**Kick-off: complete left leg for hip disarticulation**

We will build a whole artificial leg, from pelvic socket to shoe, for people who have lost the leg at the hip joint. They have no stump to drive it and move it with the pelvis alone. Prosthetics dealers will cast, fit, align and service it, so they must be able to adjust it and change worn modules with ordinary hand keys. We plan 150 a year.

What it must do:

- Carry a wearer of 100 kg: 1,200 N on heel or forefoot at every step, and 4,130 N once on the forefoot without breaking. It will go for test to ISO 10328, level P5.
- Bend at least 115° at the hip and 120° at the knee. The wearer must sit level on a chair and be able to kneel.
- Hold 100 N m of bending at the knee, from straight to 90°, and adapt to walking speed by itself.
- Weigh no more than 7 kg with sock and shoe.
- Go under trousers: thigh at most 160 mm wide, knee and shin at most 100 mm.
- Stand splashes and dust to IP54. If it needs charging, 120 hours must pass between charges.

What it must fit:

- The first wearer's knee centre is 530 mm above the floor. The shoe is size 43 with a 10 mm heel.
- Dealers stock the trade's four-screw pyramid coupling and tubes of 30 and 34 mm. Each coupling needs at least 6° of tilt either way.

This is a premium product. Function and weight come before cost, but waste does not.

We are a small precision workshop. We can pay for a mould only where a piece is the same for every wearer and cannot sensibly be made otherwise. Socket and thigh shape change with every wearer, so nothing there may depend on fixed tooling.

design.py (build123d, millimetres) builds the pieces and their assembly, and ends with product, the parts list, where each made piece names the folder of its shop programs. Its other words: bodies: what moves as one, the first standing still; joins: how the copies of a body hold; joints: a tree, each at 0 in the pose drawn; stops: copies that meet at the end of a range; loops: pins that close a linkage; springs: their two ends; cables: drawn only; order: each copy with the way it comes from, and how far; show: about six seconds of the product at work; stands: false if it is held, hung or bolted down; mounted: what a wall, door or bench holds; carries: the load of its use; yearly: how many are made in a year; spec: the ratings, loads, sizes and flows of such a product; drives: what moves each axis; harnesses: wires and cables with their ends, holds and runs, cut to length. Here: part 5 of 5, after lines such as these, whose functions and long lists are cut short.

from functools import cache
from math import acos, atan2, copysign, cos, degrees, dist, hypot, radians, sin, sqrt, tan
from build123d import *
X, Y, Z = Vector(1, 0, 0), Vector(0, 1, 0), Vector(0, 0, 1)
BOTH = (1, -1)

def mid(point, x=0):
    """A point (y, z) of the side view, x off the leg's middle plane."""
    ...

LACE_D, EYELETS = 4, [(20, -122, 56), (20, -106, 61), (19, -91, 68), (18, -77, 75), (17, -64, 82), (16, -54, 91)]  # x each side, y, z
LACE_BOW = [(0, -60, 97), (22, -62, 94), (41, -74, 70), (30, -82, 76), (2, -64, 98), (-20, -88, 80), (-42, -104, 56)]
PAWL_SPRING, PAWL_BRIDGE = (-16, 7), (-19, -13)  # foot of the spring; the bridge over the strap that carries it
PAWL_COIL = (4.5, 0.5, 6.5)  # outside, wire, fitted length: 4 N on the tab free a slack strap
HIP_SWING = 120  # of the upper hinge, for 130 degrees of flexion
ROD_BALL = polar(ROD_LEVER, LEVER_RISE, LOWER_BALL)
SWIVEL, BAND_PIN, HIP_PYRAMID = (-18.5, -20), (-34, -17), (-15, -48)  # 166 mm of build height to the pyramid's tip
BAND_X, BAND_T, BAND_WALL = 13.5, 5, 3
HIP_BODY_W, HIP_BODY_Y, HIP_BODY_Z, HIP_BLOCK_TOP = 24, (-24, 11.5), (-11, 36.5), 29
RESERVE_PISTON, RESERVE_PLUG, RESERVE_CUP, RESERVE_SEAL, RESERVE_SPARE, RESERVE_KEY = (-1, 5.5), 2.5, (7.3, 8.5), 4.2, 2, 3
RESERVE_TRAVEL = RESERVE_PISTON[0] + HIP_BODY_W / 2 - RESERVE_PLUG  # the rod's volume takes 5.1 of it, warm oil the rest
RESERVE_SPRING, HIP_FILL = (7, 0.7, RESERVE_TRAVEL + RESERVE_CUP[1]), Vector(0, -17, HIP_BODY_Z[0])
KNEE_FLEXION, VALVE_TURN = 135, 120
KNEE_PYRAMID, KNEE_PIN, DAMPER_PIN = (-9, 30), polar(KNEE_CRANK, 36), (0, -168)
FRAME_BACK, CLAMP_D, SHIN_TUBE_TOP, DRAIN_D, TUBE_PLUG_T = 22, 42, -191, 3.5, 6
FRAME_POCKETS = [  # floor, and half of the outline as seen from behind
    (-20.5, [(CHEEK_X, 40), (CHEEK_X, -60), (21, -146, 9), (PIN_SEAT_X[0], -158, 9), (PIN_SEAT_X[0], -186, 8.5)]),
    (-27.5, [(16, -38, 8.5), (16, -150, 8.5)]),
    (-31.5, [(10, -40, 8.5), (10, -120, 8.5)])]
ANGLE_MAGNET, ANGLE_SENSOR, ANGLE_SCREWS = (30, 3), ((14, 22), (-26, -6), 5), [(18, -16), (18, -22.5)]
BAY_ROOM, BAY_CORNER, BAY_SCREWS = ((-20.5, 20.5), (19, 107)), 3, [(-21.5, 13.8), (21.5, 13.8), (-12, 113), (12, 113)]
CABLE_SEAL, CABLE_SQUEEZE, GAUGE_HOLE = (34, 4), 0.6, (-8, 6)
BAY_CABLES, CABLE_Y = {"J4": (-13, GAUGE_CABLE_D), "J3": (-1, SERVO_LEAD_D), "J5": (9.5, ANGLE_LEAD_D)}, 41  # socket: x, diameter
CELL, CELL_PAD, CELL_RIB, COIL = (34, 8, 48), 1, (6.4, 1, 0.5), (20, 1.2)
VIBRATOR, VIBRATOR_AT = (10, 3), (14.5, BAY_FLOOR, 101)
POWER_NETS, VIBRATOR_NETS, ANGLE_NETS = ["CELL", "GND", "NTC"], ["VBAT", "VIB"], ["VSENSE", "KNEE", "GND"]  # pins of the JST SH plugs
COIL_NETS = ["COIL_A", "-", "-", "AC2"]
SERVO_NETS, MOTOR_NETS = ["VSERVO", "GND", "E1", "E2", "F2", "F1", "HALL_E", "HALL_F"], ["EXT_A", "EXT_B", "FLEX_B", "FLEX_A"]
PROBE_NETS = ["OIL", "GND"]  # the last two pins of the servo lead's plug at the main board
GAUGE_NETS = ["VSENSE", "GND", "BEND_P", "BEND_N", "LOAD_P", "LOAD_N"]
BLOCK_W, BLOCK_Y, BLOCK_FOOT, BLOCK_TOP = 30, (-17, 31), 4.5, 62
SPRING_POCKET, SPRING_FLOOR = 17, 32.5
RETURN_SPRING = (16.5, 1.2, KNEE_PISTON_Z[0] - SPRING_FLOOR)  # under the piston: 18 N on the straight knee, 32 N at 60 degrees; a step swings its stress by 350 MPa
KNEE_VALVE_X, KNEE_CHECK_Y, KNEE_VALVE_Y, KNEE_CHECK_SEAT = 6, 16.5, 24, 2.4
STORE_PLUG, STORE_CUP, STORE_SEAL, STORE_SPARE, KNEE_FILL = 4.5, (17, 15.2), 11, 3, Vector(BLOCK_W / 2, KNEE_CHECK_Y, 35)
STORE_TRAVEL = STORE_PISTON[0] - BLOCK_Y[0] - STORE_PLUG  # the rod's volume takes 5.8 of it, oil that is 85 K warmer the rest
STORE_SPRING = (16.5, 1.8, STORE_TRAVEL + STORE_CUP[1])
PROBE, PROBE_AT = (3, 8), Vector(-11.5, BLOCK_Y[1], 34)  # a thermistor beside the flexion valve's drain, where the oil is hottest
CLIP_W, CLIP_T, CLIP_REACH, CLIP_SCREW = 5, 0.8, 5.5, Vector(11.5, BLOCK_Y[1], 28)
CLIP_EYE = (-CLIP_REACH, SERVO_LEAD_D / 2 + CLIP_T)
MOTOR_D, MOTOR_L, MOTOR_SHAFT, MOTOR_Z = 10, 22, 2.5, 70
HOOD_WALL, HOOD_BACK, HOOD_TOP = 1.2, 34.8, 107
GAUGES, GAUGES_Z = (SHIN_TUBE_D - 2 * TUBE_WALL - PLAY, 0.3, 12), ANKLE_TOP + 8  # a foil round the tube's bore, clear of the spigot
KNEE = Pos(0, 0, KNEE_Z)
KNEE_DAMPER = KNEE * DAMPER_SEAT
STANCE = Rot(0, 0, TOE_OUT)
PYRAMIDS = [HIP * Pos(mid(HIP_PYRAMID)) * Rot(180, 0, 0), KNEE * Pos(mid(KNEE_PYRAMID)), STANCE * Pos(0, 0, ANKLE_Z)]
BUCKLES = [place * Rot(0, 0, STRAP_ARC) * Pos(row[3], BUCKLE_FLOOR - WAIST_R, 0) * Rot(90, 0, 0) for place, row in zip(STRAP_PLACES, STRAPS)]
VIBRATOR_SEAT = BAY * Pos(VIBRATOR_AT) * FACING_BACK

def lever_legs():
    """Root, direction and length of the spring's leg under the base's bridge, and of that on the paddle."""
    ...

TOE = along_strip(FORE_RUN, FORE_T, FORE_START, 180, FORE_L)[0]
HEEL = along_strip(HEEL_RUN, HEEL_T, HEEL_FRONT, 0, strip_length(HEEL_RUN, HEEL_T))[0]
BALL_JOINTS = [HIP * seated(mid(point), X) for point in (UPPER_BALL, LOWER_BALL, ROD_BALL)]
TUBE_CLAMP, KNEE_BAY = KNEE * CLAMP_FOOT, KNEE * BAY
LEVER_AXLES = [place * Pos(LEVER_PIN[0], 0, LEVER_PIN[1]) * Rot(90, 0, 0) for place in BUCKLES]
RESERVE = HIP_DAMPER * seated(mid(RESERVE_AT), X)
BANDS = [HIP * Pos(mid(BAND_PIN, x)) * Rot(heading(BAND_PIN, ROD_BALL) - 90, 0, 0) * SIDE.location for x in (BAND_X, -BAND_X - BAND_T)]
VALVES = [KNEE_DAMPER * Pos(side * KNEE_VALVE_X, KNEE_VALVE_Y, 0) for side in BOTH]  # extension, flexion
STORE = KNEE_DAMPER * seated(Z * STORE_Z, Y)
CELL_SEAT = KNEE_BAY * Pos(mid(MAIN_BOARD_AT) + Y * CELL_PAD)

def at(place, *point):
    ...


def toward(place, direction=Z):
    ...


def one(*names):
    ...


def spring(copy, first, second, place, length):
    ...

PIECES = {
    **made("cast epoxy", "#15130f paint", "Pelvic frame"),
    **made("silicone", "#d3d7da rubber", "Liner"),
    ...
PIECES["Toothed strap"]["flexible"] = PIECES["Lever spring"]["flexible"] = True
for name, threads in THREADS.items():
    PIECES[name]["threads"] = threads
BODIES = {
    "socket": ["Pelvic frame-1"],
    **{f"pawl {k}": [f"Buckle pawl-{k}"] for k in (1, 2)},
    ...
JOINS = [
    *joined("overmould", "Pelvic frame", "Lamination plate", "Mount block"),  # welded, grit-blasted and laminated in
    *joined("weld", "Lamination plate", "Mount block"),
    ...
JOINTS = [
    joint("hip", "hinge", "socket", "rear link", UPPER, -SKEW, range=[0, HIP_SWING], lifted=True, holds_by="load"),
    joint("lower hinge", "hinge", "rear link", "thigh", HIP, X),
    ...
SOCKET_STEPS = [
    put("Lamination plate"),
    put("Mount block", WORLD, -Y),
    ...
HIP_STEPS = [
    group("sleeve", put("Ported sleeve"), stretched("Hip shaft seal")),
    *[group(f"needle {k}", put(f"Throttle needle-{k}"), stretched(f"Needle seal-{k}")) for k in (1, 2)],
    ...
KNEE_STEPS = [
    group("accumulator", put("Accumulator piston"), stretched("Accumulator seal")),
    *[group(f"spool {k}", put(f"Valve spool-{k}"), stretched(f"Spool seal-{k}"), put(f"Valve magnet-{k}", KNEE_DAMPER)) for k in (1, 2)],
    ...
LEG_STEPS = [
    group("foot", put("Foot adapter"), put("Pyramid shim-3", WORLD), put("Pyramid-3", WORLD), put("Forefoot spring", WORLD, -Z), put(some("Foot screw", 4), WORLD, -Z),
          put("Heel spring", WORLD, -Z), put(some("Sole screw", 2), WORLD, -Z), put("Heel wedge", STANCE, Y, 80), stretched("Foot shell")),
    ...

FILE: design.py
def lace(side):
    """Half of the lace: from the toe end, criss-cross through the eyelets, into a loop of the bow and its tail."""
    rows = [(side * (-1) ** k * x, y, z) for k, (x, y, z) in enumerate(EYELETS)]
    points = [(0, rows[0][1], rows[0][2] + 4)]
    for a, b in zip(rows, rows[1:]):
        points += [a, (0, (a[1] + b[1]) / 2, (a[2] + b[2]) / 2 + 6 + side)]
    points += [rows[-1], *[(side * x, y, z) for x, y, z in LACE_BOW]]
    ways = [(Vector(b) - Vector(a)).normalized() for a, b in zip([points[0], *points], [*points[1:], points[-1]])]
    return {"d": LACE_D, "finish": "black fabric", "through": [["shin", at(STANCE, *p), toward(STANCE, way)] for p, way in zip(points, ways)]}


def lead(copy, place, point, out, row=X):
    return {"on": copy, "by": "lead", "at": at(place, *point), "out": toward(place, out), "row": toward(place, row), "pitch": 1}


def socket(board, reference):
    return {"board": f"{board} board-1", "ref": reference}


def glued(copy, place, point, along):
    return {"by": "glue", "on": copy, "at": at(place, *point), "along": toward(place, along)}


def clipped(copy, place, point, along):
    return {"by": copy, "at": at(place, point), "along": toward(place, along)}


def sealed(reference):
    return {**clipped("Cable seal-1", KNEE_BAY, Vector(BAY_CABLES[reference][0], CABLE_Y, BAY_ROOM[1][0] - CABLE_SEAL[1] / 2), Z), "after": "Cable seal-1"}


def led(place, *points):
    return [at(place, *point) for point in points]


# Rails: VBAT, 3.5 to 4.2 V from the cell through a 1 A fuse, feeds the vibrator (0.08 A) and the beeper; a Qi receiver charges it with 0.2 A while the thermistor allows.
# VSERVO, VBAT switched off by Q3 while the wearer rests, feeds both valve motors (0.12 A each, pulsed down to 3 V) and their Hall sensors.
# +3V3, 30 mA from a regulator, feeds controller, radio and inertial sensor; VSENSE, +3V3 switched by Q4 for each reading, feeds angle sensor, gauges and oil thermistor.
# A day's wear takes about 170 mAh.
# Valve motors: DRV8847 on the servo board, by the motor leads. Valve angles and motor commands: servo lead. Vibrator: Q1 on the main board, by its own lead.
# Oil temperature: by two more wires of the servo lead. The controller corrects the valves for it, beeps and shakes at 65 C, and holds the safe setting from 80 C.
WIRE_COLOURS = ["red", "black", "white", "yellow", "green", "blue", "orange", "violet"]
HARNESSES = [
    {"name": "Power lead", "after": "Battery-1",
     "ends": {"main": socket("Main", "J1"), "cell": lead("Battery-1", CELL_SEAT, (-8, CELL[1] - 2, CELL[2] / 2), Z)},
     "runs": [["cell", 23, "main"]],
     "wires": [[net, f"cell.{k + 1}", f"main.{k + 1}", f"AWG30 PTFE {WIRE_COLOURS[k]}", 0.4] for k, net in enumerate(POWER_NETS)]},
    {"name": "Coil lead", "after": "Charging coil-1",
     "ends": {"main": socket("Main", "J6"), "coil": lead("Charging coil-1", CELL_SEAT, (COIL[0] / 2, CELL[1] + COIL[1] / 2 + 0.1, 2), Z)},
     "runs": [["coil", 52, *led(CELL_SEAT, (8, CELL[1] + 0.7, CELL[2] / 2 + 2)), "main"]],
     "wires": [[COIL_NETS[pin - 1], f"coil.{k}", f"main.{pin}", "AWG30 PTFE yellow", 0.4] for k, pin in enumerate((1, 4), 1)]},

    {"name": "Angle lead", "after": "Sensor screw-2",
     "ends": {"main": {**socket("Main", "J5"), "after": "Small screw-4"},
              "sensor": lead("Angle sensor-1", KNEE, (ANGLE_SCREWS[0][0], FRAME_POCKETS[0][0] + 1.5, ANGLE_SENSOR[1][0]), -Z)},
     "holds": {"floor": glued("Knee frame-1", KNEE, (19, FRAME_POCKETS[0][0] + 0.9, -75), -Z), "wall": glued("Knee frame-1", KNEE, (20.2, 5, -140), Y), "seal": sealed("J5")},
     "runs": [["sensor", 55, "floor", 80, "wall", 65, *led(KNEE_BAY, (17, 33, 6)), "seal", 14, "main"]],
     "wires": [[net, f"sensor.{k + 1}", f"main.{k + 1}", f"AWG30 PTFE {colour}", 0.012] for k, (net, colour) in enumerate(zip(ANGLE_NETS, ("red", "white", "black")))]},
    {"name": "Vibrator lead", "after": "Small screw-4",
     "ends": {"main": socket("Main", "J2"), "motor": lead("Vibrator-1", KNEE * VIBRATOR_SEAT, (VIBRATOR[0] / 2, 0, VIBRATOR[1] / 2), X, Y)},
     "runs": [["motor", 12, "main"]],
     "wires": [[net, f"motor.{k + 1}", f"main.{k + 1}", f"AWG32 PTFE {WIRE_COLOURS[k]}", 0.08] for k, net in enumerate(VIBRATOR_NETS)]},
    {"name": "Motor leads", "after": "Small screw-2",
     "ends": {"servo": socket("Servo", "J2"), **{f"m{k}": lead(f"Valve motor-{k}", place, (0, -2, MOTOR_Z + MOTOR_L), Z) for k, place in enumerate(VALVES, 1)}},
     "runs": [[f"m{k}", 27, *led(KNEE_DAMPER, (side * 4, KNEE_VALVE_Y + 3, HOOD_TOP - 2)), "servo"] for k, side in enumerate(BOTH, 1)],
     "wires": [[net, f"m{k // 2 + 1}.{k % 2 + 1}", f"servo.{k + 1}", f"AWG30 PTFE {WIRE_COLOURS[k]}", 0.12] for k, net in enumerate(MOTOR_NETS)]},
    {"name": "Servo lead", "after": "Small screw-2",
     "ends": {"servo": socket("Servo", "J1"), "main": {**socket("Main", "J3"), "after": "Small screw-4"}, "probe": lead("Oil thermistor-1", KNEE_DAMPER, PROBE_AT, Y, Z)},
     "holds": {"block": clipped("Cable clip-1", KNEE_DAMPER, CLIP_SCREW + CLIP_EYE, -Z), "seal": sealed("J3")},
     "runs": [["servo", 35, "block"], ["probe", 27, *led(KNEE_DAMPER, (-3, BLOCK_Y[1] + 2.5, PROBE_AT.Z + 4)), "block"], ["block", 46, *led(KNEE_BAY, (4, 34, 4)), "seal", 14, "main"]],
     "wires": [[net, f"servo.{k + 1}", f"main.{k + 1}", f"AWG30 PTFE {WIRE_COLOURS[k]}", 0.25 if k < 2 else 0.01] for k, net in enumerate(SERVO_NETS)]
              + [[net, f"probe.{k}", f"main.{len(SERVO_NETS) + k}", "AWG30 PTFE grey", 0.001] for k, net in enumerate(PROBE_NETS, 1)]},
    {"name": "Gauge cable", "after": "@sensor tube",
     "ends": {"gauges": lead("Strain gauges-1", PYRAMIDS[2], (0, 1.5 - GAUGES[0] / 2, GAUGES_Z + GAUGES[2]), Z), "main": {**socket("Main", "J4"), "after": "Small screw-4", "fitted_in_place": True}},
     "holds": {"top": clipped("Tube plug-1", KNEE, Vector(*GAUGE_HOLE, SHIN_TUBE_TOP - TUBE_PLUG_T / 2), Z), "seal": sealed("J4")},
     "runs": [["gauges", 162, "top", 57, "seal", 13, "main"]],
     "cables": [{"kind": "6x0.05 screened cable", "d": 2.6, "from": "gauges", "to": "main",
                 "cores": [[net, str(k + 1), str(k + 1), WIRE_COLOURS[k], 0.006] for k, net in enumerate(GAUGE_NETS)]}]},
]

product = {
    "name": "Left hip disarticulation prosthesis",
    "yearly": 150,
    "pieces": PIECES,
    "bodies": BODIES,
    "joins": JOINS,
    "joints": JOINTS,
    "loops": [
        {"between": ["front link", "thigh"], "type": "ball", "at": at(BALL_JOINTS[1]), "axis": [1, 0, 0]},
        {"between": ["hip rod", "front link"], "type": "ball", "at": at(BALL_JOINTS[2]), "axis": [1, 0, 0]},
        {"between": ["knee rod", "thigh"], "at": at(KNEE, mid(KNEE_PIN)), "axis": [1, 0, 0]},
    ],
    "stops": [
        {"joint": "hip", "at": 0, "between": one("Upper part", "Hip stop pad")},
        {"joint": "hip", "at": HIP_SWING, "between": one("Front link", "Flexion stop")},
        {"joint": "reserve", "at": RESERVE_TRAVEL, "between": one("Reserve piston", "Reserve plug")},
        {"joint": "reserve", "at": -RESERVE_SPARE, "between": one("Reserve piston", "Hip damper body")},
        {"joint": "accumulator", "at": -STORE_SPARE, "between": one("Accumulator piston", "Valve block")},
        {"joint": "accumulator", "at": STORE_TRAVEL, "between": one("Accumulator piston", "Accumulator plug")},
        {"joint": "knee", "at": 0, "between": one("Knee head", "Knee stop pad")},
        {"joint": "knee", "at": KNEE_FLEXION, "between": one("Knee head", "Knee flexion pad")},
    ],
    "springs": [
        *[spring(f"Spring band-{k}", "thigh", "front link", place * Pos(0, 0, BAND_T / 2) * Rot(-90, 0, 0), dist(BAND_PIN, ROD_BALL)) for k, place in enumerate(BANDS, 1)],
        *[spring(f"Pawl spring-{k}", "socket", f"pawl {k}", place * Pos(PAWL_SPRING[0], 0, PAWL_SPRING[1]), PAWL_COIL[2]) for k, place in enumerate(BUCKLES, 1)],
        *[{"copy": f"Lever spring-{k}", **{end: [body, at(place, root + way * length)] for end, body, (root, way, length) in zip(("from", "to"), ("socket", f"lever {k}"), lever_legs())}}
          for k, place in enumerate(LEVER_AXLES, 1)],
        spring("Reserve spring-1", "hip damper", "reserve", RESERVE * Pos(0, 0, RESERVE_PLUG - HIP_BODY_W / 2), RESERVE_SPRING[2]),
        spring("Accumulator spring-1", "knee damper", "accumulator", STORE * Pos(0, 0, BLOCK_Y[0] + STORE_PLUG), STORE_SPRING[2]),
        spring("Knee return spring-1", "knee damper", "knee rod", KNEE_DAMPER * Pos(0, 0, SPRING_FLOOR), RETURN_SPRING[2]),
    ],
    "drives": [{"joint": f"{name} valve", "by": [f"Valve motor-{k}", f"Valve motor shaft-{k}"], "rated": 0.015, "peak": 0.04, "speed": 720, "brake": False}
               for k, name in enumerate(("extension", "flexion"), 1)],
    "cables": [lace(side) for side in BOTH],
    "harnesses": HARNESSES,
    "order": [*SOCKET_STEPS, *HIP_STEPS, *KNEE_STEPS, *LEG_STEPS],
    "show": [
        {"move": {"hip": 24, "knee": 62}, "seconds": 0.7},
        {"move": {"hip": 42, "knee": 3, "extension valve": 70, "flexion valve": 100}, "seconds": 0.7},
        {"move": {"hip": 0, "knee": 0, "extension valve": 0, "flexion valve": 80}, "seconds": 1},
        {"move": {"hip": 94, "knee": 92}, "seconds": 1.8},
        {"move": {"hip": 0, "knee": 0, "flexion valve": 0}, "seconds": 1.8},
    ],
    "stands": False,
    "mounted": ["Pelvic frame-1"],  # strapped to the wearer, not bolted down
    "carries": [{"on": ["Heel spring-1"], "newtons": 1000, "way": [0, 0, 1]}],  # the ground under a wearer of 100 kg
    "spec": {
        "grams": 6200,  # an estimate: the sum of the modules, with sock and shoe
        "size": [None, None, 1130], "volts": 3.7, "run_hours": 120,
        "ip": 54,  # board and cell lie under a gasket, valve drive and angle sensor are potted, the tube is plugged, and the frame drains
        "loads": [  # heel strike and toe-off, aimed at the wearer's own hip, and both dampers braking
            {"on": "Heel spring-1", "newtons": 1200, "way": [0, -0.05, 1], "at": at(STANCE, 0, HEEL[0] - 25, HEEL[1])},
            {"on": "Forefoot spring-1", "newtons": 1200, "way": [0, 0.1, 1], "at": at(STANCE, 0, TOE[0] + 45, TOE[1])},
            {"on": "Heel spring-1", "newtons": 1200, "way": [-0.11, 0, 1], "at": at(STANCE, 0, HEEL[0] - 25, HEEL[1])},  # single stance, aimed at the middle of the pelvis
            {"in": "Hip damper body-1", "bar": 280}, {"in": "Knee cylinder-1", "bar": 250}],
    },
}
